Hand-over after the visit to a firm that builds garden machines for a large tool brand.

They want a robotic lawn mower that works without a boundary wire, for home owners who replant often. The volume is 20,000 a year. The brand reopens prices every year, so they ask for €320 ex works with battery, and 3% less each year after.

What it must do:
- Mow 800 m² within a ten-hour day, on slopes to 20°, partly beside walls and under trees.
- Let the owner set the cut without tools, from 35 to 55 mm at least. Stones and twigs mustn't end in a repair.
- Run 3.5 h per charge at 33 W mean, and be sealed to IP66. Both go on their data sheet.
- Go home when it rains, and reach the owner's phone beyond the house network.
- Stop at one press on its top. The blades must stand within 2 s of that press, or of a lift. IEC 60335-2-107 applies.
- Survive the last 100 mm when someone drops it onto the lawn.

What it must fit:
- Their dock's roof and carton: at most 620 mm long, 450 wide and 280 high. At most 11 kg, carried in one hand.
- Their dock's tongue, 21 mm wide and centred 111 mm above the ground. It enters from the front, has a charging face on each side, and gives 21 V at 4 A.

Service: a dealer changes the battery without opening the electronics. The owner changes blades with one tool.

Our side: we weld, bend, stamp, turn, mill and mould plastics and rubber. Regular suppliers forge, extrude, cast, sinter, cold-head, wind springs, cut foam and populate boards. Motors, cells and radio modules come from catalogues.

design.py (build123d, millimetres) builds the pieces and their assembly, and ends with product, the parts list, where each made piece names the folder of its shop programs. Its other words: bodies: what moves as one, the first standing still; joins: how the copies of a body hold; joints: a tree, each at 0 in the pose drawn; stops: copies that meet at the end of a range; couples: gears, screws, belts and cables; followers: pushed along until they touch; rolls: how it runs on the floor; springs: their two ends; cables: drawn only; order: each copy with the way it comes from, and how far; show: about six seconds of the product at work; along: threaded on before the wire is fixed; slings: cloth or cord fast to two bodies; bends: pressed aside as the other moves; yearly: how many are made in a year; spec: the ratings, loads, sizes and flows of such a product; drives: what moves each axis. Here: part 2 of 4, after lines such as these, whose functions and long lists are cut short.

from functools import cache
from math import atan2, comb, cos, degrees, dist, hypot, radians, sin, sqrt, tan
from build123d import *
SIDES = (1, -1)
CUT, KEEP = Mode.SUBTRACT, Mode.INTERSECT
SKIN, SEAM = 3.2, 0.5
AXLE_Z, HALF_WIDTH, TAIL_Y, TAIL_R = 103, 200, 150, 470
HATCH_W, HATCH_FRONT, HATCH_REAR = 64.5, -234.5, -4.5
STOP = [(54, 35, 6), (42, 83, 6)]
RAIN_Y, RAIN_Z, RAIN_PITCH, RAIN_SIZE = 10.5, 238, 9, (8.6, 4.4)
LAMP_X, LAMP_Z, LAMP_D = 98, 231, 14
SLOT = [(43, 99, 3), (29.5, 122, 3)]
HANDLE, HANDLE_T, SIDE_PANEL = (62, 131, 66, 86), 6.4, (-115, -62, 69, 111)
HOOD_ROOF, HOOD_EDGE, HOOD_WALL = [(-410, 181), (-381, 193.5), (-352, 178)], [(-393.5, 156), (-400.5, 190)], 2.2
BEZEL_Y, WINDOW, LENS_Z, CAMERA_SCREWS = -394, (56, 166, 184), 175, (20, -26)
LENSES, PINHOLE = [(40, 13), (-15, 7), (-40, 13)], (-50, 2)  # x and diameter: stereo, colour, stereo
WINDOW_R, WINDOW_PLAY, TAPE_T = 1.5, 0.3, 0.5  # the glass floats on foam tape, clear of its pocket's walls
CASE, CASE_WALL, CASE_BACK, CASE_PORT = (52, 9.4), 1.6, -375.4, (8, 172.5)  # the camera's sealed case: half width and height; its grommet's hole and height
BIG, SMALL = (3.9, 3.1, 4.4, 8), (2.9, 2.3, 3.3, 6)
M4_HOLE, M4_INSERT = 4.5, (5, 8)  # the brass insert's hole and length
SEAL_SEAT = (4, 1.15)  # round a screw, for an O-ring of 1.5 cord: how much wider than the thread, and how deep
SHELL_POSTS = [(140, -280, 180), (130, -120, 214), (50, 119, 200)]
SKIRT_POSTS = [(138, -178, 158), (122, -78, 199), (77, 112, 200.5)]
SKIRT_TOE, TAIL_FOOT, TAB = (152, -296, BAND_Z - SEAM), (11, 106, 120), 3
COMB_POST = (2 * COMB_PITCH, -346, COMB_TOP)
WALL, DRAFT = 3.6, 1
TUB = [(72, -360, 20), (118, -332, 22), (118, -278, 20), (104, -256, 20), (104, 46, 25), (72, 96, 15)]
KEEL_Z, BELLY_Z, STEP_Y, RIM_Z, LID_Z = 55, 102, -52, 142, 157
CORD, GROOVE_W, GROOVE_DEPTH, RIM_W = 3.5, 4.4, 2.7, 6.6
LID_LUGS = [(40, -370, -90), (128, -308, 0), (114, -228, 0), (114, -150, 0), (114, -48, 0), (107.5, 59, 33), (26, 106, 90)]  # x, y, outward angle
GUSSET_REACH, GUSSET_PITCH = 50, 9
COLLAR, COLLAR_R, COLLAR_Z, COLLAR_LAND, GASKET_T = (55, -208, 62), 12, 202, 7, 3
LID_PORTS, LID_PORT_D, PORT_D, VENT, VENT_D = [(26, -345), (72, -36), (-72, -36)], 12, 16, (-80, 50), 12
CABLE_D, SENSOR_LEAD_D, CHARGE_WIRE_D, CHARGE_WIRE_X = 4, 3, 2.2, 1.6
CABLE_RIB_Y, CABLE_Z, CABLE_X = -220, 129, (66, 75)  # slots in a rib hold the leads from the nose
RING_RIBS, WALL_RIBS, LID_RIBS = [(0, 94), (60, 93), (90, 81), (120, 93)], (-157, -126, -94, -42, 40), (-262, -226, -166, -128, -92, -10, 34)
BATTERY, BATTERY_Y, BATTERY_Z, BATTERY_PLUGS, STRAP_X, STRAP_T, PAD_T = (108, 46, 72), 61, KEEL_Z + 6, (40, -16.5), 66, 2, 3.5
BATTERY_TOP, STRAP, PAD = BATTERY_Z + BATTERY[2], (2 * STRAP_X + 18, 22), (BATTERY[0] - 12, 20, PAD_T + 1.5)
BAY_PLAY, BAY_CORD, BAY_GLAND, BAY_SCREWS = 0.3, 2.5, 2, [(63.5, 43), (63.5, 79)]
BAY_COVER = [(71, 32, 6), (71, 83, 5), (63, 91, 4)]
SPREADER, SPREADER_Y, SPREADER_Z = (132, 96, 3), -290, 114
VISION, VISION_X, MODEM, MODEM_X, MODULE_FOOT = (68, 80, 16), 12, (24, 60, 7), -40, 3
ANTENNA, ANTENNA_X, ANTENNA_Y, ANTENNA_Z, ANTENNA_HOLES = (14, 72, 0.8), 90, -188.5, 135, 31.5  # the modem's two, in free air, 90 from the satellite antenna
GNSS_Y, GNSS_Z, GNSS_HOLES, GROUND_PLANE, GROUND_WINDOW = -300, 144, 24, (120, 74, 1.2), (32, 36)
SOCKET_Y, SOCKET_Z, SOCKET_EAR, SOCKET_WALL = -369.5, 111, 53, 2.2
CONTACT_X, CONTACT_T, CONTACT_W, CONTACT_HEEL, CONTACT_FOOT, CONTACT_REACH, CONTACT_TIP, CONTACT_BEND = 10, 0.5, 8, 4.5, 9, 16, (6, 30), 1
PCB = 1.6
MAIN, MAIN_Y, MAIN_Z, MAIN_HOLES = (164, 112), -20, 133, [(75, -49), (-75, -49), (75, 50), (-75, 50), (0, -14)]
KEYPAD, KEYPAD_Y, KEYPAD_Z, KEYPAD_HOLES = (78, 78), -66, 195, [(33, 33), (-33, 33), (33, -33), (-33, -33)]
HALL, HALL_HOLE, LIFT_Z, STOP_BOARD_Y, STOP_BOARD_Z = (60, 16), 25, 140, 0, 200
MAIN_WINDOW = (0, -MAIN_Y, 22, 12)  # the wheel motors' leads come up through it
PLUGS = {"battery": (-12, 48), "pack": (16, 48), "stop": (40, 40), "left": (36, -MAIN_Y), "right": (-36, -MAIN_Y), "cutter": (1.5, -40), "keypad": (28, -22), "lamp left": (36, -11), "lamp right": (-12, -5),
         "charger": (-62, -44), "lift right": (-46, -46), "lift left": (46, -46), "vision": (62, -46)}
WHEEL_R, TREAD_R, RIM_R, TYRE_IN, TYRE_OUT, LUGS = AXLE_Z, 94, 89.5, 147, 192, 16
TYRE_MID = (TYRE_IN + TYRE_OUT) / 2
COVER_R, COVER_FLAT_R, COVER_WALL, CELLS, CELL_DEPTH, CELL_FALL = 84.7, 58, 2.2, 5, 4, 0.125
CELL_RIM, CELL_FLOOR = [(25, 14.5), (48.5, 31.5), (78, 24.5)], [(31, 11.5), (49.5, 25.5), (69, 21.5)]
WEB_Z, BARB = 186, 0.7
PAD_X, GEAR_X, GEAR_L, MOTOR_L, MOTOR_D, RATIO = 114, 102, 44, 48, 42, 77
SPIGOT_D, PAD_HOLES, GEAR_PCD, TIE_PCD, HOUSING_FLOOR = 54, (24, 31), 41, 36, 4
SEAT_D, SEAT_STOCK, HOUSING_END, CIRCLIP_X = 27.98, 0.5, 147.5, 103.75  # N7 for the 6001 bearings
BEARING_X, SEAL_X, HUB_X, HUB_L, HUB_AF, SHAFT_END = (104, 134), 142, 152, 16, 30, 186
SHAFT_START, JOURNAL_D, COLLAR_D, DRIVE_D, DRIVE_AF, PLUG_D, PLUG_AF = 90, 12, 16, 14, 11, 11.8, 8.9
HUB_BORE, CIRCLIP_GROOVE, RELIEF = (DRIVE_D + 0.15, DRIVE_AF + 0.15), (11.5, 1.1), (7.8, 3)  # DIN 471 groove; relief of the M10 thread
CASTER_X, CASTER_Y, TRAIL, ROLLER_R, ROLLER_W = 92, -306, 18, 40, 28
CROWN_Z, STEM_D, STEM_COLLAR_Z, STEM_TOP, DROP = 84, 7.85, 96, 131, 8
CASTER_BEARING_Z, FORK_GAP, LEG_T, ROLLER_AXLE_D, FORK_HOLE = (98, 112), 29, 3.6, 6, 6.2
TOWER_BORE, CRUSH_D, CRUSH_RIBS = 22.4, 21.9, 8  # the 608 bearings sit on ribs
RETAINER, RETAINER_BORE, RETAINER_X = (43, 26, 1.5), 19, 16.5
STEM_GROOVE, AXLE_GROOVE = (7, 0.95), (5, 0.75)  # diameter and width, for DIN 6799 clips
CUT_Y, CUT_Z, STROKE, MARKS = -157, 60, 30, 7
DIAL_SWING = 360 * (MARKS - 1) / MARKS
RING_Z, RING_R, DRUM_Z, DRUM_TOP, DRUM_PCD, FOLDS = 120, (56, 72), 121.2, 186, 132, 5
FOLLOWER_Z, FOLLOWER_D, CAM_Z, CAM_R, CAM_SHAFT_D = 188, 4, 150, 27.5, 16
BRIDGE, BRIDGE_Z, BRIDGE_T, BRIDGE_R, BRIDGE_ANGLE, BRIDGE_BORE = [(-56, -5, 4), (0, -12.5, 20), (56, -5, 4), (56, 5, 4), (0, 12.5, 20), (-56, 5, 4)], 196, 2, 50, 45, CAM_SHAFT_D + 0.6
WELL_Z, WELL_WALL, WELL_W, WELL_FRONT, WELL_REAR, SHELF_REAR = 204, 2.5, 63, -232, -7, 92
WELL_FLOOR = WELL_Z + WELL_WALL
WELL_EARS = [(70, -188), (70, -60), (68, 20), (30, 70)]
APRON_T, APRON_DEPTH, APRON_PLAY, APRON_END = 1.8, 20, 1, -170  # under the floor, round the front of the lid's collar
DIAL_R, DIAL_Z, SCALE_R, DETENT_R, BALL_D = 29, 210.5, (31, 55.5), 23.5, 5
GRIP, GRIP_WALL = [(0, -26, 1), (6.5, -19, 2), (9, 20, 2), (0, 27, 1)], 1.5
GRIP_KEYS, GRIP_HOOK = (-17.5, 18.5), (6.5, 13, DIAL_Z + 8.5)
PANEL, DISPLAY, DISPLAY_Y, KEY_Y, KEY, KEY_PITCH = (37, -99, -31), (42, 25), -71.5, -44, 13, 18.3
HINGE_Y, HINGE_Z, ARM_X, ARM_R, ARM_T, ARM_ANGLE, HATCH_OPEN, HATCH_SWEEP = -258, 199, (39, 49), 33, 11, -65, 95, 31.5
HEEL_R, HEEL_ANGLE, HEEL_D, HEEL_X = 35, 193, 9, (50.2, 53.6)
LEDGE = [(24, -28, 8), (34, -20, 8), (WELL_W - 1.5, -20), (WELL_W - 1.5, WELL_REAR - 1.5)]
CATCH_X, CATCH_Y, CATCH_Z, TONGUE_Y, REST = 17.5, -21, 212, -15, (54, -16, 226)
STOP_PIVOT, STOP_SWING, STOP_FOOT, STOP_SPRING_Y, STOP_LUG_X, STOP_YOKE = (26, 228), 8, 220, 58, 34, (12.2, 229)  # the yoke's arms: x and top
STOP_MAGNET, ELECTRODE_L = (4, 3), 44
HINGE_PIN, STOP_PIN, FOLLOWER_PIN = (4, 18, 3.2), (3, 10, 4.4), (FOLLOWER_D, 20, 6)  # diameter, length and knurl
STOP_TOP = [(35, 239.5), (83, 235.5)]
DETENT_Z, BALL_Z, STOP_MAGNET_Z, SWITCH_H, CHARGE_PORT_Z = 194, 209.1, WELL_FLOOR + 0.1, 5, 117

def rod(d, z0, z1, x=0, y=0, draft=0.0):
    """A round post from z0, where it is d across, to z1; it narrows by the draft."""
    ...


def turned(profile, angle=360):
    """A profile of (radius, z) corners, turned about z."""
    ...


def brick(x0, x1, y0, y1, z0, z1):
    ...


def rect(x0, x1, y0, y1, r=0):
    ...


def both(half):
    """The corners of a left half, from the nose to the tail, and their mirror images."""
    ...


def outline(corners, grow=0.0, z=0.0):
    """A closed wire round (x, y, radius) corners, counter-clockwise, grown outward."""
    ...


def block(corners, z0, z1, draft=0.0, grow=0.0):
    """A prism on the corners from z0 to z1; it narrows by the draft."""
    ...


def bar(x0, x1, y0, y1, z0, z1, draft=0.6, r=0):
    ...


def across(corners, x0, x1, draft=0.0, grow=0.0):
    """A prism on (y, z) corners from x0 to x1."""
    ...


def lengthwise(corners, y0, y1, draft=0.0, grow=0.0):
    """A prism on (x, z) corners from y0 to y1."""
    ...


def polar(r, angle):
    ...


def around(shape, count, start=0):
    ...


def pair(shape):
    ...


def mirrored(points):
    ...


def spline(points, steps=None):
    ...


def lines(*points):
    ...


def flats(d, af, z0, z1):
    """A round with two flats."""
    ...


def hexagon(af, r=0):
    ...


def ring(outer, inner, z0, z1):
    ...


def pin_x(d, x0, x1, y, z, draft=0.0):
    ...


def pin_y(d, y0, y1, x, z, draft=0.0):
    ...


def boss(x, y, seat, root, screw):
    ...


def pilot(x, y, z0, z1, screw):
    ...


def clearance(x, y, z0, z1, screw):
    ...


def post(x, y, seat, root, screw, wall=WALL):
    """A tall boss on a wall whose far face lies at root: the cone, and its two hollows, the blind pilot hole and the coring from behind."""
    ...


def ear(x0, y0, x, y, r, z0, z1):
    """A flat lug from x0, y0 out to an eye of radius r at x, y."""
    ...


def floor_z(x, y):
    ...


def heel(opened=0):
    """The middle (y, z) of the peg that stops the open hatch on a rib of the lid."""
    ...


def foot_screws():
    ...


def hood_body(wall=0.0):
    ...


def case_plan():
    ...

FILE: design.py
def make_camera_case():
    """It is bonded all round to the back of the bezel; with the window and the cable's grommet it keeps the camera dry behind the hood's vents."""
    d, z = CASE_PORT
    with BuildPart() as case:
        add(lengthwise(case_plan(), BEZEL_Y + 2, CASE_BACK, 0.6))
        add([lengthwise(case_plan(), BEZEL_Y + 2, CASE_BACK - CASE_WALL, 0.6, -CASE_WALL), pin_y(d, CASE_BACK - CASE_WALL - 1, CASE_BACK + 1, 0, z)], mode=CUT)
    return case.part


def make_bezel():
    w, z0, z1 = WINDOW
    with BuildPart() as bezel:
        add([brick(-90, 90, BEZEL_Y - 1.2, BEZEL_Y + 2, 150, 200), lengthwise(rect(-w, w, z0, z1, WINDOW_R), BEZEL_Y - 1.2, BEZEL_Y - 2.4, 40, 2.4)])
        add(hood_body(HOOD_WALL + 0.05), mode=KEEP)
        add(lengthwise(both([(80, 150), *[(x, floor_z(min(x, 50), BEZEL_Y + 2) + 0.2) for x in (80, 50, 20)]]), BEZEL_Y + 3, BEZEL_Y - 3, -1), mode=CUT)
        add([pin_y(SMALL[3], BEZEL_Y + 9, BEZEL_Y + 1, x, LENS_Z, -0.6) for x in CAMERA_SCREWS])
        # Two lips locate the camera's case
        add(pair(lengthwise(rect(CASE[0] - CASE_WALL - 3, CASE[0] - CASE_WALL, LENS_Z - CASE[1] + CASE_WALL, LENS_Z + CASE[1] - CASE_WALL, 1.4), BEZEL_Y + 2, BEZEL_Y + 3.2, 10, -0.1)))
        add([lengthwise(rect(-w, w, z0, z1, WINDOW_R), BEZEL_Y + TAPE_T, BEZEL_Y - 3, -1, WINDOW_PLAY), pin_y(PINHOLE[1], BEZEL_Y, BEZEL_Y + 1, PINHOLE[0], LENS_Z, 2)], mode=CUT)
        add([pin_y(d, BEZEL_Y - 1, BEZEL_Y + 3, x, LENS_Z) for x, d in LENSES], mode=CUT)
        add([pin_y(SMALL[1] + 0.1, BEZEL_Y + 9, BEZEL_Y + TAPE_T + 1, x, LENS_Z, 0.6) for x in CAMERA_SCREWS], mode=CUT)
    return bezel.part


def make_window_tape():
    """Closed-cell foam tape, sticky on both faces: it seals the glass to the bezel and gives as the two expand."""
    w, z0, z1 = WINDOW
    with BuildPart() as tape:
        with BuildSketch():
            RectangleRounded(2 * w, z1 - z0, WINDOW_R)
            for x, d in (*LENSES, PINHOLE):
                with Locations((x, 0)):
                    Circle(d / 2, mode=CUT)
        extrude(amount=TAPE_T)
    return tape.part


def make_lamp_lens():
    """Its face lies at z = 0; the flange is bonded behind the shell's wall."""
    r = LAMP_D / 2
    with BuildPart() as lens:
        add(turned([(0, 0.4), (r - 1.5, 0.4), (r - 1.2, 0), (r - 0.05, 0), (r, -SKIN), (r + 2, -SKIN), (r + 2, -SKIN - 1.5), (r - 1.5, -SKIN - 1.5), (r - 1.6, -1.2), (4, -1.2), (3.85, -9.5), (2.6, -9.5), (2.5, -1.2), (0, -1.2)]))
    return lens.part


def make_socket():
    """The charging slot's lining, with the two slits of the contacts in its back wall."""
    back = SOCKET_Y - SOCKET_WALL
    with BuildPart() as socket:
        add(lengthwise(both(SLOT), -404, SOCKET_Y, -0.6, SOCKET_WALL + 0.4))
        add(lengthwise(both(SLOT), -405, back, 0.6, 0.7), mode=CUT)
        add(across([(-410, 90), (-404.8, 90), (-390.3, 130), (-410, 130)], -60, 60), mode=CUT)
        add(lengthwise(rect(-SOCKET_EAR - 6, SOCKET_EAR + 6, SOCKET_Z - 6, SOCKET_Z + 6, 5), back, SOCKET_Y))
        add([pin_y(SMALL[3] + 0.3, back + 1, back - 7, s * (CONTACT_X + CONTACT_FOOT), SOCKET_Z, 0.6) for s in SIDES])
        for s in SIDES:
            add([pin_y(SMALL[1], SOCKET_Y + 1, back - 8, s * (CONTACT_X + CONTACT_FOOT), SOCKET_Z), pin_y(BIG[2], SOCKET_Y + 1, back - 1, s * SOCKET_EAR, SOCKET_Z),
                 brick(s * (CONTACT_X - 1), s * (CONTACT_X + 4.2), SOCKET_Y + 1, back - 0.1, SOCKET_Z - CONTACT_W / 2 - 0.2, SOCKET_Z + CONTACT_W / 2 + 0.2)], mode=CUT)
        # Both contacts press on this rib until the dock's tongue parts them
        add(lengthwise(rect(0.1 - CONTACT_X, CONTACT_X - 0.1, SOCKET_Z + 2.5, SOCKET_Z + 4.5), back + 0.05, back - 10, 0.6))
    return socket.part


def make_contact():
    """The foot lies on z = 0 with its hole at the origin; the blade stands down from it, and its tip leans out as a lead-in."""
    t, (tip, lean) = CONTACT_T, CONTACT_TIP
    with BuildPart() as contact:
        with BuildLine(Plane.XZ) as run:
            FilletPolyline((CONTACT_HEEL, t / 2), (-CONTACT_FOOT, t / 2), (-CONTACT_FOOT, -CONTACT_REACH), (-CONTACT_FOOT + tip * sin(radians(lean)), -CONTACT_REACH - tip * cos(radians(lean))), radius=CONTACT_BEND + t / 2)
        with BuildSketch(Plane.YZ.offset(CONTACT_HEEL)):
            with Locations((0, t / 2)):
                Rectangle(CONTACT_W, t)
        sweep(path=run.line)
        Hole(SMALL[2] / 2)
    return contact.part


# ---- Chassis ----
def main_posts():
    return [(x, MAIN_Y + y) for x, y in MAIN_HOLES]


def module_screws():
    """Of the vision computer and the modem, from the middle of the spreader."""
    return [(VISION_X + sx * (VISION[0] / 2 - 4), sy * (VISION[1] / 2 - 4)) for sx in SIDES for sy in SIDES] + [(MODEM_X, s * (MODEM[1] / 2 - 4)) for s in SIDES]


def spreader_bosses():
    return [(x, SPREADER_Y + y) for x, y in module_screws()]


def bay_plan():
    """The battery's outline."""
    return rect(-BATTERY[0] / 2, BATTERY[0] / 2, BATTERY_Y - BATTERY[1] / 2, BATTERY_Y + BATTERY[1] / 2, 6)


def lift_posts():
    return [(sx * CASTER_X, CASTER_Y + sy * HALL_HOLE) for sx in SIDES for sy in SIDES]


def lid_screws():
    return mirrored([(x, y) for x, y, _ in LID_LUGS])


def lid_lugs(shape):
    """A shape at each of the lid's screws; its x points away from the wall."""
    return [side for x, y, way in LID_LUGS for side in pair(Pos(x, y) * Rot(0, 0, way) * shape)]


def bridge_screws():
    return [polar(s * BRIDGE_R, BRIDGE_ANGLE) for s in SIDES]


def retainer_screws():
    return [(sx * CASTER_X + sy * RETAINER_X, CASTER_Y) for sx in SIDES for sy in SIDES]


def drum_screws():
    return [polar(DRUM_PCD / 2, 45 + 90 * k) for k in range(4)]


def pad_screws():
    return [(sx * PAD_HOLES[0], sy * PAD_HOLES[1]) for sx in SIDES for sy in SIDES]


def axle(side, x=0):
    """The frame of a wheel drive: its z runs outward along the axle."""
    return Location((0, 0, AXLE_Z), (0, 0, 90 - 90 * side)) * Location((x, 0, 0), (0, 90, 0))


def tub_body(wall):
    body = block(both(TUB), RIM_Z + bool(wall), KEEL_Z + wall, DRAFT, -wall)
    return body.cut(across([(-400, 0), (STEP_Y + wall + 3, 0), (STEP_Y + wall, BELLY_Z + wall, 4 + wall), (-400, BELLY_Z + wall)], -150, 150))


def tub_lug():
    """A boss for a screw of the lid, tied to the rim by an ear and to the wall by two ribs."""
    rib = Plane.XZ * block([(-11.5, RIM_Z - 24), (0, RIM_Z - 13), (0, RIM_Z - 1), (-11.5, RIM_Z - 1)], -6, 6)
    ribs = [rib.intersect(bar(-13, 1, y - 1.3, y + 1.3, RIM_Z, RIM_Z - 25)).solid() for y in (-2.6, 2.6)]
    return rod(BIG[3] + 0.4, RIM_Z, RIM_Z - 13, draft=0.6).fuse(block([(-5, -6), (0, -3.9), (0, 3.9), (-5, 6)], RIM_Z, RIM_Z - 5, 1), *ribs)


def over_handle(grow=0.0):
    """The room over the handle's bar and behind its legs."""
    w, rear, _, top = HANDLE
    return across([(rear - 12, top), (rear + 60, top), (rear + 60, RIM_Z), (TUB[-1][1] + RIM_W - 0.4, RIM_Z)], -w - 1, w + 1, grow=grow)


def handle_slot(grow=0.0):
    w, rear, foot, _ = HANDLE
    return block([(-w, 0), (w, 0), (w, rear, 12), (-w, rear, 12)], RIM_Z + 1, foot - 1, -0.55, grow - HANDLE_T)


def handle():
    """A loop on the rear wall for four fingers; its legs run up to the rim, and the rear shell screws go in through it."""
    (w, rear, foot, _), wall = HANDLE, TUB[-1][1] - 2
    return block([(-w, wall), (w, wall), (w, rear, 12), (-w, rear, 12)], RIM_Z - 3, foot, 0.55).cut(handle_slot(), over_handle())


def antenna_screws():
    return mirrored([(ANTENNA_X, ANTENNA_Y + s * ANTENNA_HOLES) for s in SIDES])


def make_tub():
    floor, keel, groove = BELLY_Z + WALL, KEEL_Z + WALL, RIM_Z - GROOVE_DEPTH
    inner, outer = RING_R
    at_cutter = Pos(0, CUT_Y)
    posts = [post(x, y, MAIN_Z, BELLY_Z if y < STEP_Y else KEEL_Z, SMALL) for x, y in main_posts()]
    posts += [post(s * STRAP_X, BATTERY_Y, BATTERY_TOP + PAD_T, KEEL_Z, BIG) for s in SIDES]
    posts += [post(x, y, z, BELLY_Z, SMALL) for z, spots in ((LIFT_Z, lift_posts()), (ANTENNA_Z, antenna_screws())) for x, y in spots]
    posts += [post(x, y, z, floor, BIG) for x, y, z in mirrored([COMB_POST])]
    lower, upper = CASTER_BEARING_Z
    with BuildPart() as tub:
        add(tub_body(0))
        add(block(both(TUB), RIM_Z, groove - 2.8, 1, RIM_W))
        add([handle(), *lid_lugs(tub_lug()), *[pin_y(SMALL[3], y, TUB[-1][1] - 2, x, z, -0.6).cut(pin_y(SMALL[1] + 0.1, y, y - 9, x, z, 0.6)) for x, y, z in foot_screws()]])
        add(tub_body(WALL), mode=CUT)
        add(block(both(TUB), groove, RIM_Z + 1, 0, GROOVE_W).cut(block(both(TUB), groove - 1, RIM_Z + 2)), mode=CUT)
        # Fences beside the cutter keep hands off the bellows and the top of the shield
        add([bar(s * 99.9, s * 103.1, -236, STEP_Y + 2, BELLY_Z + 1, KEEL_Z + 1, 0.6) for s in SIDES])
        add(pair(across(rect(*SIDE_PANEL, 6), 102.2, 105, -3).cut(across(rect(*SIDE_PANEL, 6), 102.2, 105, 3, -1.4))), mode=CUT)
        # Raised ring round the cutter
        add(at_cutter * rod(2 * outer + 1, BELLY_Z + 1, RING_Z, draft=1.5))
        add([at_cutter * rod(2 * (outer - WALL) + 1, BELLY_Z - 1, RING_Z - WALL, draft=1.5), at_cutter * rod(2 * inner, RING_Z + 1, BELLY_Z + 10, draft=1)], mode=CUT)
        add([at_cutter * rod(BIG[3], DRUM_Z, DRUM_Z - 14, x, y, 0.6) for x, y in drum_screws()])
        # Caster towers: closed at the top, with crush ribs for the bearings and two bosses for their retainer
        for s in SIDES:
            tower, r, reach = Pos(s * CASTER_X, CASTER_Y), TOWER_BORE / 2, RETAINER_X + SMALL[3] / 2
            add(tower * turned([(0, lower), (14.1, lower), (14.2, BELLY_Z + 1), (14, upper + 9.5), (11.6, upper + 9.5), (11.4, STEM_TOP + 6.5), (0, STEM_TOP + 6.5)]))
            add([tower * bar(-reach, reach, -SMALL[3] / 2, SMALL[3] / 2, z, BELLY_Z + 1, -0.6, 2.8) for z in (lower, lower + 11.5)])
            room = turned([(0, lower), (r + 0.5, lower), (r, lower + 0.5), (r - 0.17, upper + 7), (9, upper + 7), (8.85, STEM_TOP + 4.2), (0, STEM_TOP + 4.2)])
            add(tower * room.cut(*around(turned([(r + 1, lower + 0.6), (r + 0.1, lower + 0.6), (CRUSH_D / 2, lower + 1.3), (CRUSH_D / 2, upper + 8), (r + 1, upper + 8)], 9), CRUSH_RIBS)), mode=CUT)
        # Seats of the wheel drives, and of the charging socket
        seat = [rod(SPIGOT_D + 9.5, PAD_X, GEAR_X - 0.5, draft=-0.6), *[boss(x, y, PAD_X, GEAR_X - 0.5, BIG) for x, y in pad_screws()],
                *[Rot(0, 0, degrees(atan2(y, x))) * bar(30, hypot(x, y), -1.3, 1.3, GEAR_X - 0.5, PAD_X - 1) for x, y in pad_screws()]]
        add([axle(s) * shape for s in SIDES for shape in seat] + [pin_y(BIG[3], SOCKET_Y, TUB[0][1] + 2, s * SOCKET_EAR, SOCKET_Z, -0.6) for s in SIDES])
        bore = turned([(0, 95), (SPIGOT_D / 2 + 0.05, 95), (SPIGOT_D / 2 + 0.25, PAD_X - 3.4), (SPIGOT_D / 2 + 2, PAD_X - 3.4), (SPIGOT_D / 2 + 2, PAD_X - 0.4), (SPIGOT_D / 2 + 2.4, PAD_X), (0, PAD_X)])
        add([axle(s) * shape for s in SIDES for shape in (bore, *[pilot(x, y, PAD_X, PAD_X - 11, BIG) for x, y in pad_screws()])], mode=CUT)
        add([pin_y(BIG[1], SOCKET_Y, SOCKET_Y + 11.5, s * SOCKET_EAR, SOCKET_Z) for s in SIDES] + [pin_y(PORT_D, -365, -352, 0, CHARGE_PORT_Z)], mode=CUT)
        # Battery bay: open through the keel, with the seat of its seal and four bosses for inserts
        add([block(bay_plan(), keel - 1, keel + 2.6, 0.6, 4.9), block(bay_plan(), keel, keel + 22, 0.6, 3.3), *[rod(10, keel - 1, KEEL_Z + 12.5, x, y, 0.6) for x, y in mirrored(BAY_SCREWS)]])
        add([block(bay_plan(), keel - 1, keel + 23, -0.6, 2 * BAY_PLAY), block(bay_plan(), KEEL_Z, keel, 0.6, BAY_PLAY + BAY_GLAND), block(bay_plan(), KEEL_Z, KEEL_Z + 0.7, 45, BAY_PLAY + BAY_GLAND + 0.5)], mode=CUT)
        add([rod(M4_INSERT[0], KEEL_Z, KEEL_Z + M4_INSERT[1] + 2, x, y) for x, y in mirrored(BAY_SCREWS)], mode=CUT)
        # Ribs, the slots that hold the cables, posts and bosses
        add([bar(x - 1.1, x + 1.1, STEP_Y + 3, BATTERY_Y - BATTERY[1] / 2 - 2.8, keel - 1, keel + 10) for x in (-45, -15, 15, 45)])
        add([bar(s * (CABLE_X[0] - 6), s * 101.8, CABLE_RIB_Y - 1.4, CABLE_RIB_Y + 1.4, floor - 1, RIM_Z - 8) for s in SIDES])
        slots = [*[(s * CABLE_X[0], SENSOR_LEAD_D) for s in SIDES], (CABLE_X[1], CABLE_D), (-CABLE_X[1], 2 * CHARGE_WIRE_X + CHARGE_WIRE_D)]
        add([bar(x - w / 2, x + w / 2, CABLE_RIB_Y - 3, CABLE_RIB_Y + 3, CABLE_Z - 2.5, RIM_Z - 7, -0.6) for x, w in slots], mode=CUT)
        add([bar(-101.5, 101.5, y - 1.3, y + 1.3, floor - 1, floor + 7) for y in (-238, -76)] + [bar(x - 1.3, x + 1.3, -358, -238, floor - 1, floor + 5.8) for x in (-48, -18, 18, 48)])
        add([bar(-116, 116, CASTER_Y - 1.3, CASTER_Y + 1.3, floor - 1, floor + 6).cut(*[rod(25, 0, 200, s * CASTER_X, CASTER_Y) for s in SIDES])])
        add([at_cutter * Rot(0, 0, way) * bar(outer - 1.5, reach, -1.3, 1.3, floor - 1, floor + 6) for way, reach in RING_RIBS for way in (way, way + 180)])
        add([bar(s * 93, s * 101.8, y - 1.4, y + 1.4, (floor if y < STEP_Y else keel) - 1, RIM_Z - 8) for y in WALL_RIBS for s in SIDES])
        add([cone for cone, _ in posts] + [boss(x, y, SPREADER_Z, floor - 1, SMALL) for x, y in spreader_bosses()])
        add([hollow for _, hollows in posts for hollow in hollows], mode=CUT)
        add([pilot(x, y, SPREADER_Z, floor, SMALL) for x, y in spreader_bosses()] + [at_cutter * pilot(x, y, DRUM_Z, DRUM_Z - 12, BIG) for x, y in drum_screws()], mode=CUT)
        add([pilot(x, y, RIM_Z, RIM_Z - 14, BIG) for x, y in lid_screws()] + [pilot(x, y, lower, lower + 9, SMALL) for x, y in retainer_screws()], mode=CUT)
    return tub.part


def gnss_bosses():
    return [(sx * GNSS_HOLES, GNSS_Y + sy * GNSS_HOLES) for sx in SIDES for sy in SIDES]


def collar_plan():
    w, front, rear = COLLAR
    return rect(-w, w, front, rear, COLLAR_R)


def gusset(x0, y0, x, y, top, offset=0):
    """A rib from a post at x, y toward x0, y0: along the post's ear, and on over the lid's wall."""
    rib = Plane.XZ * block([(0, RIM_Z + 1), (GUSSET_REACH, RIM_Z + 1), (GUSSET_REACH, min(top, LID_Z) - 1), (6, top), (0, top)], -2, 2)
    return Pos(x, y) * Rot(0, 0, degrees(atan2(y0 - y, x0 - x))) * Pos(0, offset) * rib.intersect(bar(-1, GUSSET_REACH + 1, -1.5, 1.5, RIM_Z, top + 1)).solid()


def make_lid():
    flange = RIM_Z + TAB
    toward = lambda x, y: (min(x, 103), y) if y < 60 else (min(x, 70), 92)
    towers = mirrored(SHELL_POSTS)
    skirt_seats = [*SKIRT_POSTS[:-1], (*SKIRT_POSTS[-1][:2], SKIRT_POSTS[-1][2] - TAB)]
    posts = [post(x, y, z, RIM_Z, BIG, TAB) for x, y, z in mirrored(skirt_seats[1:])] + [post(x, y, WELL_Z, LID_Z - WALL, BIG) for x, y in mirrored(WELL_EARS)]
    with BuildPart() as lid:
        add([block(both(TUB), RIM_Z, flange, 0, RIM_W), block(both(TUB), RIM_Z + 1, LID_Z, 2), block(collar_plan(), COLLAR_Z, LID_Z - 1, -1)])
        add(lid_lugs(ear(-5, 0, 0, 0, 6, RIM_Z, flange)))
        add(pair(bar(*HEEL_X, heel(HATCH_OPEN)[0] + HEEL_D / 2 - 0.22, COLLAR[1] + 6, LID_Z - 1, LID_Z + 13)))
        add([side for spots, r in ((SHELL_POSTS, 10.3), (SKIRT_POSTS, 9)) for x, y, _ in spots for side in pair(ear(*toward(x, y), x, y, r, RIM_Z, flange))])
        add([rod(15, z, flange - 1, x, y, -2) for x, y, z in towers] + [boss(x, y, z, flange - 1, BIG) for x, y, z in mirrored(skirt_seats[:1])] + [cone for cone, _ in posts])
        add([side for x, y, z in SHELL_POSTS for s in SIDES for side in pair(gusset(*toward(x, y), x, y, z - 8, s * GUSSET_PITCH / 2))])
        add([side for x, y, z in skirt_seats for side in pair(gusset(*toward(x, y), x, y, max(z - 16, LID_Z - 2)))])
        add([block(both(TUB), RIM_Z - 1, LID_Z - WALL, 2, -WALL), block(collar_plan(), COLLAR_Z - 3, RIM_Z, -1, -3), block(collar_plan(), COLLAR_Z - 4, COLLAR_Z + 1, 0, -COLLAR_LAND)], mode=CUT)
        add([boss(x, y, GNSS_Z + PCB, LID_Z - 1, SMALL) for x, y in gnss_bosses()])
        add([bar(x0, x1, y - 1.3, y + 1.3, LID_Z - 1, LID_Z - 9) for y in LID_RIBS for x0, x1 in ([(-101.5, 101.5)] if y < COLLAR[1] else [(s * COLLAR[0], s * 101.5) for s in SIDES])])
        add([hollow for _, hollows in posts for hollow in hollows], mode=CUT)
        add([hole for x, y, z in towers for hole in (rod(10, z - TAB, RIM_Z - 1, x, y, -2), clearance(x, y, z - 5, z + 1, BIG))], mode=CUT)
        add([pilot(x, y, z, RIM_Z - 1, BIG) for x, y, z in mirrored(skirt_seats[:1])] + [pilot(x, y, GNSS_Z, LID_Z - 2.4, SMALL) for x, y in gnss_bosses()], mode=CUT)
        add([clearance(x, y, RIM_Z - 1, flange + 1, BIG) for x, y in lid_screws()] + [rod(LID_PORT_D + 0.4, LID_Z + 1, LID_Z - 5, x, y, 1) for x, y in LID_PORTS] + [rod(VENT_D, LID_Z + 1, LID_Z - 5, *VENT, 1)], mode=CUT)
    return lid.part


def cord_ring(path, d):
    with BuildPart() as seal:
        with BuildSketch(Plane(path @ 0, z_dir=path % 0)):
            Circle(d / 2)
        sweep(path=path)
    return seal.part


def make_lid_seal():
    """A round cord, drawn at its free size; the lid squeezes it by 23%."""
    return cord_ring(outline(both(TUB), GROOVE_W / 2, RIM_Z - GROOVE_DEPTH + CORD / 2), CORD)

def make_bay_seal():
    """Drawn at its free size; it is squeezed by 20% between the cover's spigot and the bay, so the cover needn't press on it."""
    return cord_ring(outline(bay_plan(), BAY_PLAY + BAY_GLAND / 2, KEEL_Z + WALL / 2), BAY_CORD)


def make_bay_cover():
    """The battery stands on its spigot, which is hollow and ribbed from below."""
    foot = KEEL_Z - TAB
    ribs = [bar(x - 1, x + 1, 0, 100, BATTERY_Z, foot + 1) for x in (-27, 0, 27)] + [bar(-60, 60, BATTERY_Y - 1, BATTERY_Y + 1, BATTERY_Z, foot + 1)]
    with BuildPart() as cover:
        add([block(both(BAY_COVER), KEEL_Z, foot, 1.5), block(bay_plan(), KEEL_Z, BATTERY_Z - 1, 0.6, BAY_PLAY), block(bay_plan(), BATTERY_Z - 1, BATTERY_Z, 30, BAY_PLAY - 5 * tan(radians(0.6)))])
        add(block(bay_plan(), foot, BATTERY_Z - TAB, 1, -2.6).cut(*ribs), mode=CUT)
        add([rod(M4_HOLE, foot, KEEL_Z, x, y) for x, y in mirrored(BAY_SCREWS)], mode=CUT)
    return cover.part


def make_well_gasket():
    """Soft closed-cell foam, 35 kPa at a quarter's squeeze, drawn at its free size."""
    with BuildPart() as gasket:
        add(block(collar_plan(), 0, GASKET_T, grow=-0.5))
        add(block(collar_plan(), 0, GASKET_T, grow=0.5 - COLLAR_LAND), mode=CUT)
    return gasket.part


def make_strap():
    with BuildPart() as strap:
        with BuildSketch():
            RectangleRounded(*STRAP, 4)
            with GridLocations(2 * STRAP_X, 0, 2, 1):
                Circle(BIG[2] / 2, mode=CUT)
        extrude(amount=STRAP_T)
    return strap.part


def make_ground_plane():
    with BuildPart() as plane:
        with BuildSketch():
            RectangleRounded(*GROUND_PLANE[:2], 6)
            RectangleRounded(*GROUND_WINDOW, 2, mode=CUT)
            with GridLocations(2 * GNSS_HOLES, 2 * GNSS_HOLES, 2, 2):
                Circle(SMALL[2] / 2, mode=CUT)
        extrude(amount=GROUND_PLANE[2])
    return plane.part


def make_battery_pad():
    """Foam, drawn at its free thickness."""
    with BuildPart() as pad:
        with BuildSketch():
            RectangleRounded(*PAD[:2], 3)
        extrude(amount=PAD[2])
    return pad.part


def make_spreader():
    with BuildPart() as plate:
        with BuildSketch():
            RectangleRounded(*SPREADER[:2], 5)
            with Locations(*module_screws()):
                Circle(SMALL[2] / 2, mode=CUT)
        extrude(amount=SPREADER[2])
    return plate.part


def circuit_board(size, holes, window=None, pins=()):
    with BuildPart() as board:
        with BuildSketch():
            RectangleRounded(*size, 3)
            if window:
                with Locations(window[:2]):
                    RectangleRounded(*window[2:], 3, mode=CUT)
            with Locations(*holes):
                Circle(1.6, mode=CUT)
            for pin in pins:
                with Locations(pin):
                    Circle(0.85, mode=CUT)
        extrude(amount=PCB)
    return board.part


def make_main_board():
    power_pins = [(PLUGS[name][0] + s * 3.96 / 2, PLUGS[name][1]) for name in ("battery", "charger") for s in SIDES]  # JST VH
    return circuit_board(MAIN, MAIN_HOLES, MAIN_WINDOW, power_pins)


def make_keypad_board():
    return circuit_board(KEYPAD, KEYPAD_HOLES)


def make_hall_board():
    return circuit_board(HALL, [(s * HALL_HOLE, 0) for s in SIDES])


# ---- Control well ----
def stop_spring_seat():
    (y0, z0), (y1, z1) = STOP_TOP
    return round(z0 + (z1 - z0) * (STOP_SPRING_Y - y0) / (y1 - y0)) - 4


def swung(y, z, angle):
    """Where a point of the stop cap lies when the cap is pressed by the angle."""
    dy, dz = y - STOP_PIVOT[0], z - STOP_PIVOT[1]
    return STOP_PIVOT[0] + dy * cos(radians(angle)) + dz * sin(radians(angle)), STOP_PIVOT[1] - dy * sin(radians(angle)) + dz * cos(radians(angle))


def well_pin_holes():
    """Of the hatch's hinge and the stop cap's pivot: pin, inner and outer x, y, z."""
    return [(HINGE_PIN[0], ARM_X[0] - 5, ARM_X[1] + 5, HINGE_Y, HINGE_Z), (STOP_PIN[0], STOP_LUG_X - 3.5, STOP_LUG_X + 3.5, *STOP_PIVOT)]


def make_well(drilled=True):
    w, floor, at_dial = WELL_W, WELL_FLOOR, Pos(0, CUT_Y)
    plan = rect(-w, w, WELL_FRONT, WELL_REAR, 4)
    rim = spline([(-70, y, floor_z(HATCH_W, y) - SKIN - 1.2) for y in range(-240, 1, 30)])
    over_rim = Solid.extrude(Face(Wire([rim, *lines(rim @ 1, (-70, 0, 250), (-70, -240, 250), rim @ 0)])), (140, 0, 0))
    cheeks = [ARM_X[0] - 2.3, ARM_X[1] + 2.3]
    (py, pz), (rw, rd) = STOP_PIVOT, RAIN_SIZE
    boards, key_slot = [(x, KEYPAD_Y + y) for x, y in KEYPAD_HOLES], KEY / 2 + 3
    with BuildPart() as well:
        add(block(plan, floor - 1, 240, 0.6, -0.2).cut(block(plan, floor - 2, 241, -0.6, -0.2 - WELL_WALL), over_rim))
        add([bar(-w, w, WELL_FRONT, SHELF_REAR, WELL_Z, floor, 0, 4), *[ear(s * (w - 1), y, s * x, y, 6, WELL_Z, floor) for x, y in WELL_EARS for s in SIDES if x > w]])
        add(block(both(LEDGE), floor - 1, floor + 1.2, 10))
        # Ribs over the gasket carry the side walls on to the rear screws
        add([bar(s * (COLLAR[0] + 1), s * (COLLAR[0] + 3), WELL_REAR - 1, COLLAR[2] + 6, floor - 1, floor + 6) for s in SIDES])
        add([bar(s * (ARM_X[0] - 0.6), s * (ARM_X[1] + 0.6), WELL_FRONT - 1, HINGE_Y + ARM_R + ARM_T + 2, WELL_Z - 1, 240, -0.6) for s in SIDES], mode=CUT)
        # An apron keeps the floor flat on the gasket ahead of the screws, and sheds the water from the arms' slots
        apron = block(collar_plan(), WELL_Z, WELL_Z - APRON_DEPTH, 0.6, APRON_PLAY + APRON_T).cut(block(collar_plan(), WELL_Z, WELL_Z - APRON_DEPTH, -0.6, APRON_PLAY))
        add(apron.intersect(bar(-w, w, WELL_FRONT, APRON_END, WELL_Z + 1, WELL_Z - APRON_DEPTH - 1)).solid())
        # Cheeks of the hatch's hinges
        cheek = [(HINGE_Y - 5.5, HINGE_Z - 5.5, 5), (HINGE_Y + 8, HINGE_Z - 5.5, 5), (-212, WELL_Z - 1), (-211.9, WELL_Z + 1), (HINGE_Y - 5.7, WELL_Z + 1)]
        add([across(cheek, s * x - 2, s * x + 2).intersect(bar(s * x - 1.7, s * x + 1.7, -270, -200, WELL_Z + 1, 190)).solid() for x in cheeks for s in SIDES])
        # The dial's bearing with the room of its O-ring, its stop, and the tube of its detent
        r = CAM_SHAFT_D / 2
        add([at_dial * turned([(0, 200), (r + 2.6, 200), (r + 2.7, WELL_Z), (r + 4, WELL_Z), (r + 4, floor + 2), (0, floor + 2)]), at_dial * dial_stop(0, floor - 1, floor + 3.4),
             at_dial * rod(BALL_D + 4, WELL_Z + 1, DIAL_Z - 0.5, DETENT_R, 0, 0.6), at_dial * rod(BALL_D + 4, WELL_Z + 1, DETENT_Z - 2, DETENT_R, 0, 0.6)])
        add([at_dial * turned([(0, 199), (r + 1.75, 199), (r + 0.15, 201), (r + 0.15, floor - 0.7), (r + 1.65, floor - 0.7), (r + 1.65, floor + 3), (0, floor + 3)]), at_dial * rod(BALL_D + 0.2, DETENT_Z, DIAL_Z, DETENT_R, 0, -0.5)], mode=CUT)
        # Display, keys, and bosses for the boards and the catch
        add([brick(-DISPLAY[0] / 2, DISPLAY[0] / 2, DISPLAY_Y - DISPLAY[1] / 2, DISPLAY_Y + DISPLAY[1] / 2, WELL_Z - 1, floor + 1),
             bar(-KEY_PITCH - key_slot, KEY_PITCH + key_slot, KEY_Y - key_slot, KEY_Y + key_slot, WELL_Z - 1, floor + 1, 0, 3)], mode=CUT)
        add([boss(x, y, KEYPAD_Z + PCB, WELL_Z + 1, SMALL) for x, y in boards] + [boss(s * CATCH_X, CATCH_Y, z, WELL_Z + 1, SMALL) for s in SIDES for z in (CATCH_Z, WELL_Z - 3)])
        add([pilot(x, y, KEYPAD_Z, WELL_Z + 1.2, SMALL) for x, y in boards] + [pilot(s * CATCH_X, CATCH_Y, CATCH_Z, WELL_Z - 1.2, SMALL) for s in SIDES], mode=CUT)
        add([boss(s * HALL_HOLE, STOP_BOARD_Y, z, WELL_Z + 1, SMALL) for s in SIDES for z in (STOP_BOARD_Z + PCB, STOP_BOARD_Z + 12)])
        add([pilot(s * HALL_HOLE, STOP_BOARD_Y, STOP_BOARD_Z, STOP_BOARD_Z + 10.5, SMALL) for s in SIDES], mode=CUT)
        add([bar(s * (REST[0] - 4), s * (w - 1.5), REST[1] - 1, REST[1] + 1, REST[2], floor - 1, -0.5) for s in SIDES])
        # Tower of the rain sensor, with a rim round its pad
        pad = rect(0.6 - rw, rw - 0.6, RAIN_Y - rd + 0.6, RAIN_Y + rd - 0.6, 1.6)
        add(block(pad, RAIN_Z + 1, floor - 1, -0.6).cut(block(pad, RAIN_Z, RAIN_Z + 2, -2, -0.9)))
        add([bar(2.2 - rw, rw - 2.2, RAIN_Y - rd + 2.2, RAIN_Y + rd - 2.2, RAIN_Z - 3, WELL_Z - 1, -0.6), *[rod(2.56, RAIN_Z + 1, RAIN_Z - 4, s * RAIN_PITCH / 2, RAIN_Y) for s in SIDES]], mode=CUT)
        # Lugs, spring seat and lower stop of the stop cap
        low = swung(STOP[1][1], STOP_FOOT, STOP_SWING)
        add([bar(s * STOP_LUG_X - 2.2, s * STOP_LUG_X + 2.2, py - 3.5, py + 3.5, pz + 3.5, floor - 1, -0.6) for s in SIDES])
        add(bar(-20, 20, low[0] - 1.6, low[0] + 0.6, low[1], floor - 1, -0.6))
        add(Pos(0, STOP_SPRING_Y) * turned([(5.4, floor - 1), (7, floor - 1), (6.9, floor + 2.2), (5.5, floor + 2.2)]))
        add([clearance(x, y, WELL_Z - 1, floor + 1, BIG) for x, y in mirrored(WELL_EARS)], mode=CUT)
        if drilled:
            add([pin_x(d, s * inner, s * outer, y, z) for d, inner, outer, y, z in well_pin_holes() for s in SIDES], mode=CUT)
    return well.part


def dial_stop(k, z0, z1):
    """The well's stop (0) and the dial's (1) share the one step of the scale that isn't used."""
    half = (360 - DIAL_SWING) / 2
    return Rot(0, 0, k * half - 90) * block([(13.6, 0), (18.3, 0), polar(18.3, half), polar(13.6, half)], z0, z1, 0.6, 0.03)


def make_dial():
    top, (x, y, barb) = DIAL_Z + 2.5, GRIP_HOOK
    hook = [(x - 1.35, top - 1), (x, top - 1), (x, top), (x - 0.07, barb), (x + 0.95, barb), (x + 0.95, barb + 0.5), (x - 0.2, barb + 1.9), (x - 1.25, barb + 1.9)]
    with BuildPart() as dial:
        add(turned([(0, DIAL_Z), (8.4, DIAL_Z), (8.4, WELL_FLOOR + 2), (11.5, WELL_FLOOR + 2), (11.5, DIAL_Z), (DIAL_R - 0.9, DIAL_Z), (DIAL_R - 0.8, DIAL_Z - 1.5), (DIAL_R + 0.5, DIAL_Z - 1.5), (DIAL_R + 0.4, top - 1), (DIAL_R - 0.6, top), (5.8, top), (5.7, top + 3.5), (0, top + 3.5)]))
        add(dial_stop(1, DIAL_Z + 1, WELL_FLOOR + 0.6))
        add([flats(8.1, 6.1, DIAL_Z - 1, top + 1.5), clearance(0, 0, DIAL_Z, top + 5, SMALL)], mode=CUT)
        add(around(Pos(DETENT_R, 0) * turned([(0, DIAL_Z), (2.1, DIAL_Z), (1, DIAL_Z + 1.3), (0, DIAL_Z + 1.3)]), MARKS), mode=CUT)
        # Two keys take the pointer's torque; it snaps over two hooks, which are moulded through windows
        add([bar(-10, 10, key - 1, key + 1, top, top + 4).intersect(block(both(GRIP), top, top + 4, 2, -GRIP_WALL - 0.1)).solid() for key in GRIP_KEYS])
        add(pair(lengthwise(hook, y - 3, y + 3).intersect(bar(0, 10, y - 2.5, y + 2.5, top - 1, barb + 2)).solid()))
        add(pair(bar(x, x + 1.6, y - 2.8, y + 2.8, top, DIAL_Z, -1)), mode=CUT)
    return dial.part


def make_pointer():
    """It hides the dial's screw, and comes off when the hooks are pressed in through its two slots."""
    foot, (_, y, barb) = DIAL_Z + 2.5, GRIP_HOOK
    with BuildPart() as pointer:
        add(block(both(GRIP), foot, foot + 10, 2))
        chamfer(pointer.faces().sort_by(Axis.Z)[-1].edges(), 0.5)
        add(block(both(GRIP), foot, foot + 8.4, 2, -GRIP_WALL), mode=CUT)
        add([brick(-10, 10, y - 2.8, y + 2.8, barb - 0.05, barb + 1.8), brick(-0.6, 0.6, -22, -14, foot + 9.7, foot + 11)], mode=CUT)
    return pointer.part


def make_scale_ring():
    inner, outer = SCALE_R
    with BuildPart() as scale_ring:
        add(turned([(inner, 0), (outer, 0), (outer, 1.2), (outer - 1, 2.2), (inner + 1, 2.2), (inner, 1.2)]))
        with BuildSketch(Plane.XY.offset(2.2)):
            with PolarLocations((inner + outer) / 2, MARKS, -90):
                Rectangle(12, 2)
            with PolarLocations((inner + outer) / 2, 1, -90 - 180 / MARKS):
                Rectangle(2, 7)
        extrude(amount=-0.5, mode=CUT)
    return scale_ring.part


def make_key_panel():
    w, front, rear = PANEL
    with BuildPart() as panel:
        add(bar(-w, w, front, rear, 0, 1.2, 0, 6))
        add([bar(k * KEY_PITCH - KEY / 2, k * KEY_PITCH + KEY / 2, KEY_Y - KEY / 2, KEY_Y + KEY / 2, 1.2, 3.2, 25, 2) for k in (-1, 0, 1)])
        add([rod(4, 0, KEYPAD_Z + PCB + SWITCH_H + 0.4 - WELL_FLOOR, k * KEY_PITCH, KEY_Y, 1) for k in (-1, 0, 1)])
        add(bar(-DISPLAY[0] / 2 - 2.2, DISPLAY[0] / 2 + 2.2, DISPLAY_Y - DISPLAY[1] / 2 - 2.2, DISPLAY_Y + DISPLAY[1] / 2 + 2.2, -1, 2, 0, 1), mode=CUT)
    return panel.part


def make_catch():
    """Its slots let it be set to the hatch's barb."""
    y, z = TONGUE_Y - 1.2, CATCH_Z
    with BuildPart() as catch:
        add(bar(-CATCH_X - 4.5, CATCH_X + 4.5, CATCH_Y - 4.5, y, z, z + 1.5, 0, 2))
        add(across([(y - 1.4, z + 1), (y, z + 1), (y + 0.1, 221.4), (y + 1, 222.3), (y + 1, 222.8), (y, 225.5), (y - 1.1, 225.5)], -11, 11).intersect(bar(-10, 10, -30, 0, z, 230, 1)).solid())
        add([bar(s * CATCH_X - SMALL[2] / 2, s * CATCH_X + SMALL[2] / 2, CATCH_Y - 2.4, CATCH_Y + 2.4, z - 1, z + 2, 0, 1.5) for s in SIDES], mode=CUT)
    return catch.part


def make_stop_cap():
    """It rocks on two ears ahead of its face. A yoke reaches on round the rain sensor and stands its magnet on the well's floor; a press lifts the magnet away."""
    (y0, z0), (y1, z1) = STOP_TOP
    top = lambda drop: Plane((0, y0, z0 - drop), (1, 0, 0), (0, z0 - z1, y1 - y0))
    seat, (py, pz), low = stop_spring_seat(), STOP_PIVOT, STOP_FOOT + 5
    (arm, yoke), (d, h), y, ear_x = STOP_YOKE, STOP_MAGNET, STOP_BOARD_Y, STOP_LUG_X + 2.7
    ribs = rod(15.6, 240, low, 0, STOP_SPRING_Y, 0.6).fuse(bar(-60, 60, STOP_SPRING_Y - 1, STOP_SPRING_Y + 1, 240, low), bar(-1, 1, y0, y1, 240, low))
    with BuildPart() as cap:
        add(block(both(STOP), STOP_FOOT, 245, 2).split(top(0), Keep.BOTTOM))
        fillet(cap.faces().sort_by(Axis.Z)[-1].edges(), 2)
        add([block(both(STOP), 230, 245, grow=-4.5).split(top(0.7)), block(both(STOP), STOP_FOOT, 245, 2, -2.2).split(top(2.8), Keep.BOTTOM).cut(ribs), rod(12, seat, low - 1, 0, STOP_SPRING_Y, -0.6)], mode=CUT)
        add(pair(bar(ear_x, ear_x + 3, py - 4.5, y0 + 1.5, STOP_FOOT, pz + 4)))
        add(bar(-arm - 1.2, arm + 1.2, y - 1.2, y0 + 1.5, STOP_FOOT, yoke).cut(bar(1.2 - arm, arm - 1.2, y + 1.2, y0 + 2, STOP_FOOT, yoke + 1, -0.6)))
        add([rod(7.6, seat + 1, seat - 3, 0, STOP_SPRING_Y, 1), *[rod(d + 3, STOP_FOOT, z, 0, y, 0.6) for z in (WELL_FLOOR, yoke)]])
        add([rod(4.6, seat - 4, seat + 1, 0, STOP_SPRING_Y), rod(d + 0.05, WELL_FLOOR, STOP_MAGNET_Z + h, 0, y), rod(d - 0.7, WELL_FLOOR, yoke - 2, 0, y, 0.6)], mode=CUT)
        add([pin_x(STOP_PIN[0] + 0.25, s * (ear_x - 1), s * (ear_x + 4), py, pz) for s in SIDES], mode=CUT)
    return cap.part


def electrode_profile():
    """The head bears on z = 0; the shank reaches through the tower and ends under the well's floor, where its lead is plugged on."""
    return [(0, -ELECTRODE_L), (1, -ELECTRODE_L), (1.25, 0.4 - ELECTRODE_L), (1.25, 0), (2.5, 0), (2.5, 0.9), (1.6, 1.6), (0, 1.6)]


def make_electrode():
    with BuildPart() as electrode:
        add(turned(electrode_profile()))
    return electrode.part


# ---- Wheel drives ----
def housing_bore():
    """(radius, z) of the two bored seats and the cast waist between them."""
    r, (inner, outer), end = SEAT_D / 2, BEARING_X, HOUSING_END
    return [(r + 0.5, GEAR_X), (r, GEAR_X + 0.5), (r, inner + 8), (12.2, inner + 8), (12.9, outer), (r, outer), (r, end - 0.5), (r + 0.5, end)]


def make_housing(bored=True):
    """Carries the gearmotor and the shaft's two 6001 bearings, closes the tub's bore, and leads the motor's heat outside."""
    r, floor, end, bore = SPIGOT_D / 2, GEAR_X + HOUSING_FLOOR, HOUSING_END, housing_bore()
    cast = SEAT_D / 2 - SEAT_STOCK
    cored = [(cast + 0.2, GEAR_X), (cast - 0.1, bore[2][1]), *bore[3:5], (cast - 0.15, bore[5][1]), (cast + 0.2, end)]
    pocket = [(17.2, floor, 0.5), (r - 2.9, floor, 0.5), (r - 2.3, PAD_X + 4), (r - 2.3, end + 1), (16.4, end + 1)]
    with BuildPart() as housing:
        add(bar(-PAD_HOLES[0] - 7, PAD_HOLES[0] + 7, -PAD_HOLES[1] - 7, PAD_HOLES[1] + 7, PAD_X, PAD_X + 3, 2, 7))
        add(turned([(0, GEAR_X), (r - 0.6, GEAR_X), (r - 0.1, GEAR_X + 0.5), (r, PAD_X - 3), (r, PAD_X + 1), (0, PAD_X + 1)]))
        add(rod(40, floor, end))
        add(Solid.revolve(Face(Plane.XZ * outline(pocket)), 360, Axis.Z), mode=CUT)
        rib = Plane.XZ * block([(15, floor - 1), (r - 2, floor - 1), (r - 2, PAD_X + 2), (r + 2, PAD_X + 2), (r + 2, PAD_X + 3.5), (15, SEAL_X - 4)], -2, 2)
        add(around(rib.intersect(bar(0, 40, -1.8, 1.8, GEAR_X, end, 1.5)).solid(), 4))
        add(turned([(0, GEAR_X), *(bore if bored else cored), (0, end)]), mode=CUT)
        add([clearance(x, y, PAD_X - 1, PAD_X + 4, BIG) for x, y in pad_screws()], mode=CUT)
        add([hole for shape in (rod(3.4, GEAR_X, floor + 1, GEAR_PCD / 2), rod(3 + SEAL_SEAT[0], GEAR_X, GEAR_X + SEAL_SEAT[1], GEAR_PCD / 2)) for hole in around(shape, 4, 45)], mode=CUT)
    return housing.part


def shaft_profile():
    """(radius, z) from the gearbox's end: plug, clip groove, journals, seal collar, hub seat, relief, M10 thread."""
    groove, relief, p, j, c, d = CIRCLIP_X, HUB_X + HUB_L - 0.5, PLUG_D / 2, JOURNAL_D / 2, COLLAR_D / 2, DRIVE_D / 2
    (clip_d, clip_w), (relief_d, relief_w) = CIRCLIP_GROOVE, RELIEF
    return [(p - 0.6, SHAFT_START), (p, SHAFT_START + 0.6), (p, groove - 2.4), (j, groove - 2), (j, groove - clip_w), (clip_d / 2, groove - clip_w), (clip_d / 2, groove), (j, groove), (j, SEAL_X), (c, SEAL_X), (c, HUB_X - 1), (c - 0.4, HUB_X),
            (d, HUB_X), (d, relief - 0.5), (d - 0.5, relief), (relief_d / 2, relief), (relief_d / 2, relief + relief_w), (5, relief + relief_w), (5, SHAFT_END - 1), (4, SHAFT_END)]


def make_wheel_shaft():
    with BuildPart() as shaft:
        add(turned([(0, SHAFT_START), *shaft_profile(), (0, SHAFT_END)]))
        add([brick(s * af / 2, s * 10, -10, 10, z0, z1) for af, z0, z1 in ((PLUG_AF, SHAFT_START, GEAR_X - 1), (DRIVE_AF, HUB_X, HUB_X + HUB_L)) for s in SIDES], mode=CUT)
    return shaft.part


def make_wheel_hub():
    with BuildPart() as hub:
        add(block(hexagon(HUB_AF, 3), 0, HUB_L))
        add(flats(*HUB_BORE, -1, HUB_L + 1), mode=CUT)
    return hub.part


def rim_line():
    """Where tyre and wheel meet."""
    return [(RIM_R - 2.9, TYRE_IN + 2), (RIM_R - 0.2, TYRE_IN + 2), (RIM_R + 0.2, TYRE_OUT - 4), (COVER_R + 1.1, TYRE_OUT - 4)]


def make_wheel():
    seat = HUB_X + HUB_L
    with BuildPart() as wheel:
        add(turned([(5.3, seat), (21, seat), (30, WEB_Z - 3), (RIM_R - 3.3, WEB_Z - 3), *rim_line(), (COVER_R + 1, WEB_Z), (28.4, WEB_Z), (19.4, seat + 3), (5.3, seat + 3)]))
        add(block(hexagon(HUB_AF + 6.4, 6), seat + 1, HUB_X, 0.6))
        rib = Plane.XZ * block([(17, HUB_X + 3), (RIM_R - 2, HUB_X + 6), (RIM_R - 2, WEB_Z - 2), (29.6, WEB_Z - 2), (20.4, seat + 1), (17, seat + 1)], -1.5, 1.5)
        add(around(rib.intersect(bar(0, 100, -1.2, 1.2, WEB_Z, HUB_X, 0.5)).solid(), 2 * CELLS, 90 / CELLS))
        add([block(hexagon(HUB_AF + 0.1, 3), seat, HUB_X - 1, -0.5), rod(10.6, seat, seat + 3)], mode=CUT)
        add(around(Rot(0, 0, -4.2) * turned([(COVER_R - 4, WEB_Z - 4), (COVER_R + 0.2, WEB_Z - 4), (COVER_R + 0.2, WEB_Z + 1), (COVER_R - 4, WEB_Z + 1)], 8.4), CELLS), mode=CUT)
    return wheel.part


def make_tyre():
    with BuildPart() as tyre:
        add(turned([(RIM_R - 2.9, TYRE_IN), (TREAD_R - 2, TYRE_IN), (TREAD_R - 0.4, TYRE_IN + 1.5), (TREAD_R, TYRE_MID), (TREAD_R - 0.4, TYRE_OUT - 2.5), (TREAD_R - 1.2, TYRE_OUT - 0.9), (TREAD_R - 3, TYRE_OUT), (COVER_R + 1.1, TYRE_OUT), *rim_line()[::-1]]))
        lug = [(TREAD_R - 2, -4), (WHEEL_R, -1.7), (WHEEL_R, 1.7), (TREAD_R - 2, 4)]
        ends = turned([(0, TYRE_IN + 0.6), (TREAD_R - 2.5, TYRE_IN + 0.6), (WHEEL_R + 1, TYRE_IN + 3.5), (WHEEL_R + 1, TYRE_OUT - 3.5), (TREAD_R - 2.5, TYRE_OUT - 0.6), (0, TYRE_OUT - 0.6)])
        add(around(block(lug, TYRE_MID, TYRE_OUT, 0.6).intersect(ends).solid(), LUGS) + around(block(lug, TYRE_MID, TYRE_IN, 0.6).intersect(ends).solid(), LUGS, 180 / LUGS))
    return tyre.part


def cover_z(r):
    return HALF_WIDTH - max(r - COVER_FLAT_R, 0) * (HALF_WIDTH - TYRE_OUT) / (COVER_R - COVER_FLAT_R)


def cover_dome(drop, r):
    return turned([(0, WEB_Z - bool(drop)), (r, WEB_Z - bool(drop)), (r - 0.08, cover_z(r) - drop), (COVER_FLAT_R, HALF_WIDTH - drop), (0, HALF_WIDTH - drop)])


def cover_cell(wall):
    """One six-sided dish with bevelled sides and a floor that falls with the dome; its outer side is an arc about the axle."""
    floor_at = lambda x: HALF_WIDTH - CELL_DEPTH - CELL_FALL * (x - CELL_FLOOR[0][0])
    rim, floor = ([Vector(x, s * y, height(x, y)) for s, corners in ((-1, half), (1, [(hypot(*half[2]), 0), *half[::-1]])) for x, y in corners]
                  for half, height in ((CELL_RIM, lambda x, y: cover_z(hypot(x, y))), (CELL_FLOOR, lambda x, y: floor_at(x))))
    rings = []
    for height in (2 * CELL_DEPTH, -0.3 * wall):
        points = [b + (a - b) * (height / (a.Z - floor_at(a.X))) for a, b in zip(rim, floor)]
        points = [p + (p - Vector(52, 0, floor_at(52) + height)).normalized() * 0.9 * wall - Vector(0, 0, 0.7 * wall) for p in points]
        rings.append(Wire([*lines(*points[:3]), Edge.make_three_point_arc(*points[2:5]), *lines(*points[4:], points[0])]))
    return Solid.make_loft(rings, ruled=True)


def make_wheel_cover():
    r, barb = COVER_R, WEB_Z - 3.05
    hook = Rot(0, 0, -3.4) * turned([(r - 1.3, barb - 3.5), (r, barb - 3.5), (r + 0.2 + BARB, barb - 0.6), (r + 0.2 + BARB, barb), (r + 0.1, barb), (r + 0.1, WEB_Z + 1), (r - 1.4, WEB_Z + 1)], 6.8)
    with BuildPart() as cover:
        add(cover_dome(0, r))
        add(cover_dome(COVER_WALL, r - 1.7).cut(*around(cover_cell(COVER_WALL), CELLS, 180)), mode=CUT)
        add(around(cover_cell(0), CELLS, 180), mode=CUT)
        add(around(hook, CELLS))
    return cover.part


# ---- Casters; z is the height, and the origin lies under the stem ----
def make_fork():
    w, top = FORK_GAP / 2, CROWN_Z + LEG_T
    side = [(-10, top), (-9, CROWN_Z - 8, 10), (TRAIL - 8, ROLLER_R - 9, 7), (TRAIL + 9, ROLLER_R - 9, 7), (TRAIL + 10, top)]
    with BuildPart() as fork:
        add(bar(-w - LEG_T - 0.5, w + LEG_T + 0.5, -20, 40, top, 20, 0.5))
        add(across(side, -25, 25), mode=KEEP)
        add(lengthwise([(-w - 0.1, 20), (w + 0.1, 20), (w - 0.46, CROWN_Z, 3), (0.46 - w, CROWN_Z, 3)], -30, 50), mode=CUT)
        add(rod(15, top - 1, STEM_COLLAR_Z, draft=0.6))
        add([Rot(0, 0, way) * (Plane.XZ * block([(5, top - 1), (reach, top - 1), (reach, top + 0.6), (5, STEM_COLLAR_Z - 1)], -1.5, 1.5)).intersect(bar(0, 40, -1.2, 1.2, top - 2, 99)).solid() for way, reach in ((0, 17), (180, 17), (90, 26))])
        add([rod(STEM_D - 0.05, CROWN_Z - 1, STEM_COLLAR_Z), pin_x(FORK_HOLE, -25, 25, TRAIL, ROLLER_R)], mode=CUT)
    return fork.part


def make_roller():
    w, r = ROLLER_W / 2, ROLLER_R
    with BuildPart() as roller:
        with BuildSketch(Plane.XZ):
            with BuildLine():
                ThreePointArc((r - 1.9, -w + 1), (r, 0), (r - 1.9, w - 1))
                half = [(r - 3.5, w - 1), (r - 3.7, 1.3), (6, 1.3), (5.8, w), (ROLLER_AXLE_D / 2 + 0.31, w)]
                Polyline((r - 1.9, w - 1), *half, (ROLLER_AXLE_D / 2 + 0.15, 0), *[(x, -z) for x, z in half[::-1]], (r - 1.9, -w + 1))
            make_face()
        revolve(axis=Axis.Z)
        add([rib for s in SIDES for rib in around(bar(5, r - 3, -1, 1, 0, s * (w - 2.5)), 10)])
    return roller.part


def stem_profile():
    r, groove = STEM_D / 2, CASTER_BEARING_Z[1] + 7 + DROP
    return [(0, CROWN_Z + 0.5), (r - 0.5, CROWN_Z + 0.5), (r, CROWN_Z + 1.2), (r, STEM_COLLAR_Z), (6, STEM_COLLAR_Z), (6, CASTER_BEARING_Z[0]), (r, CASTER_BEARING_Z[0]), (r, STEM_TOP - 0.6), (r - 0.5, STEM_TOP), (0, STEM_TOP)], groove


def make_stem():
    profile, groove = stem_profile()
    with BuildPart() as stem:
        add(turned(profile))
        add(ring(10, STEM_GROOVE[0], groove, groove + STEM_GROOVE[1]), mode=CUT)
    return stem.part


def roller_axle_profile():
    """The head bears on z = 0; the clip's groove lies beyond the far leg."""
    r, grip = ROLLER_AXLE_D / 2, FORK_GAP + 2 * LEG_T + 0.5
    return [(0, -grip - 3), (r - 0.5, -grip - 3), (r, -grip - 2.4), (r, 0), (5, 0), (5, 1.5), (4.4, 2), (0, 2)], -grip


def make_roller_axle():
    profile, groove = roller_axle_profile()
    with BuildPart() as pin:
        add(turned(profile))
        add(ring(8, AXLE_GROOVE[0], groove - AXLE_GROOVE[1], groove), mode=CUT)
    return pin.part


def make_retainer():
    """It bears on the lower bearing's outer ring."""
    with BuildPart() as plate:
        with BuildSketch():
            RectangleRounded(*RETAINER[:2], 8)
            Circle(RETAINER_BORE / 2, mode=CUT)
            with GridLocations(2 * RETAINER_X, 0, 2, 1):
                Circle(SMALL[2] / 2, mode=CUT)
        extrude(amount=RETAINER[2])
    return plate.part
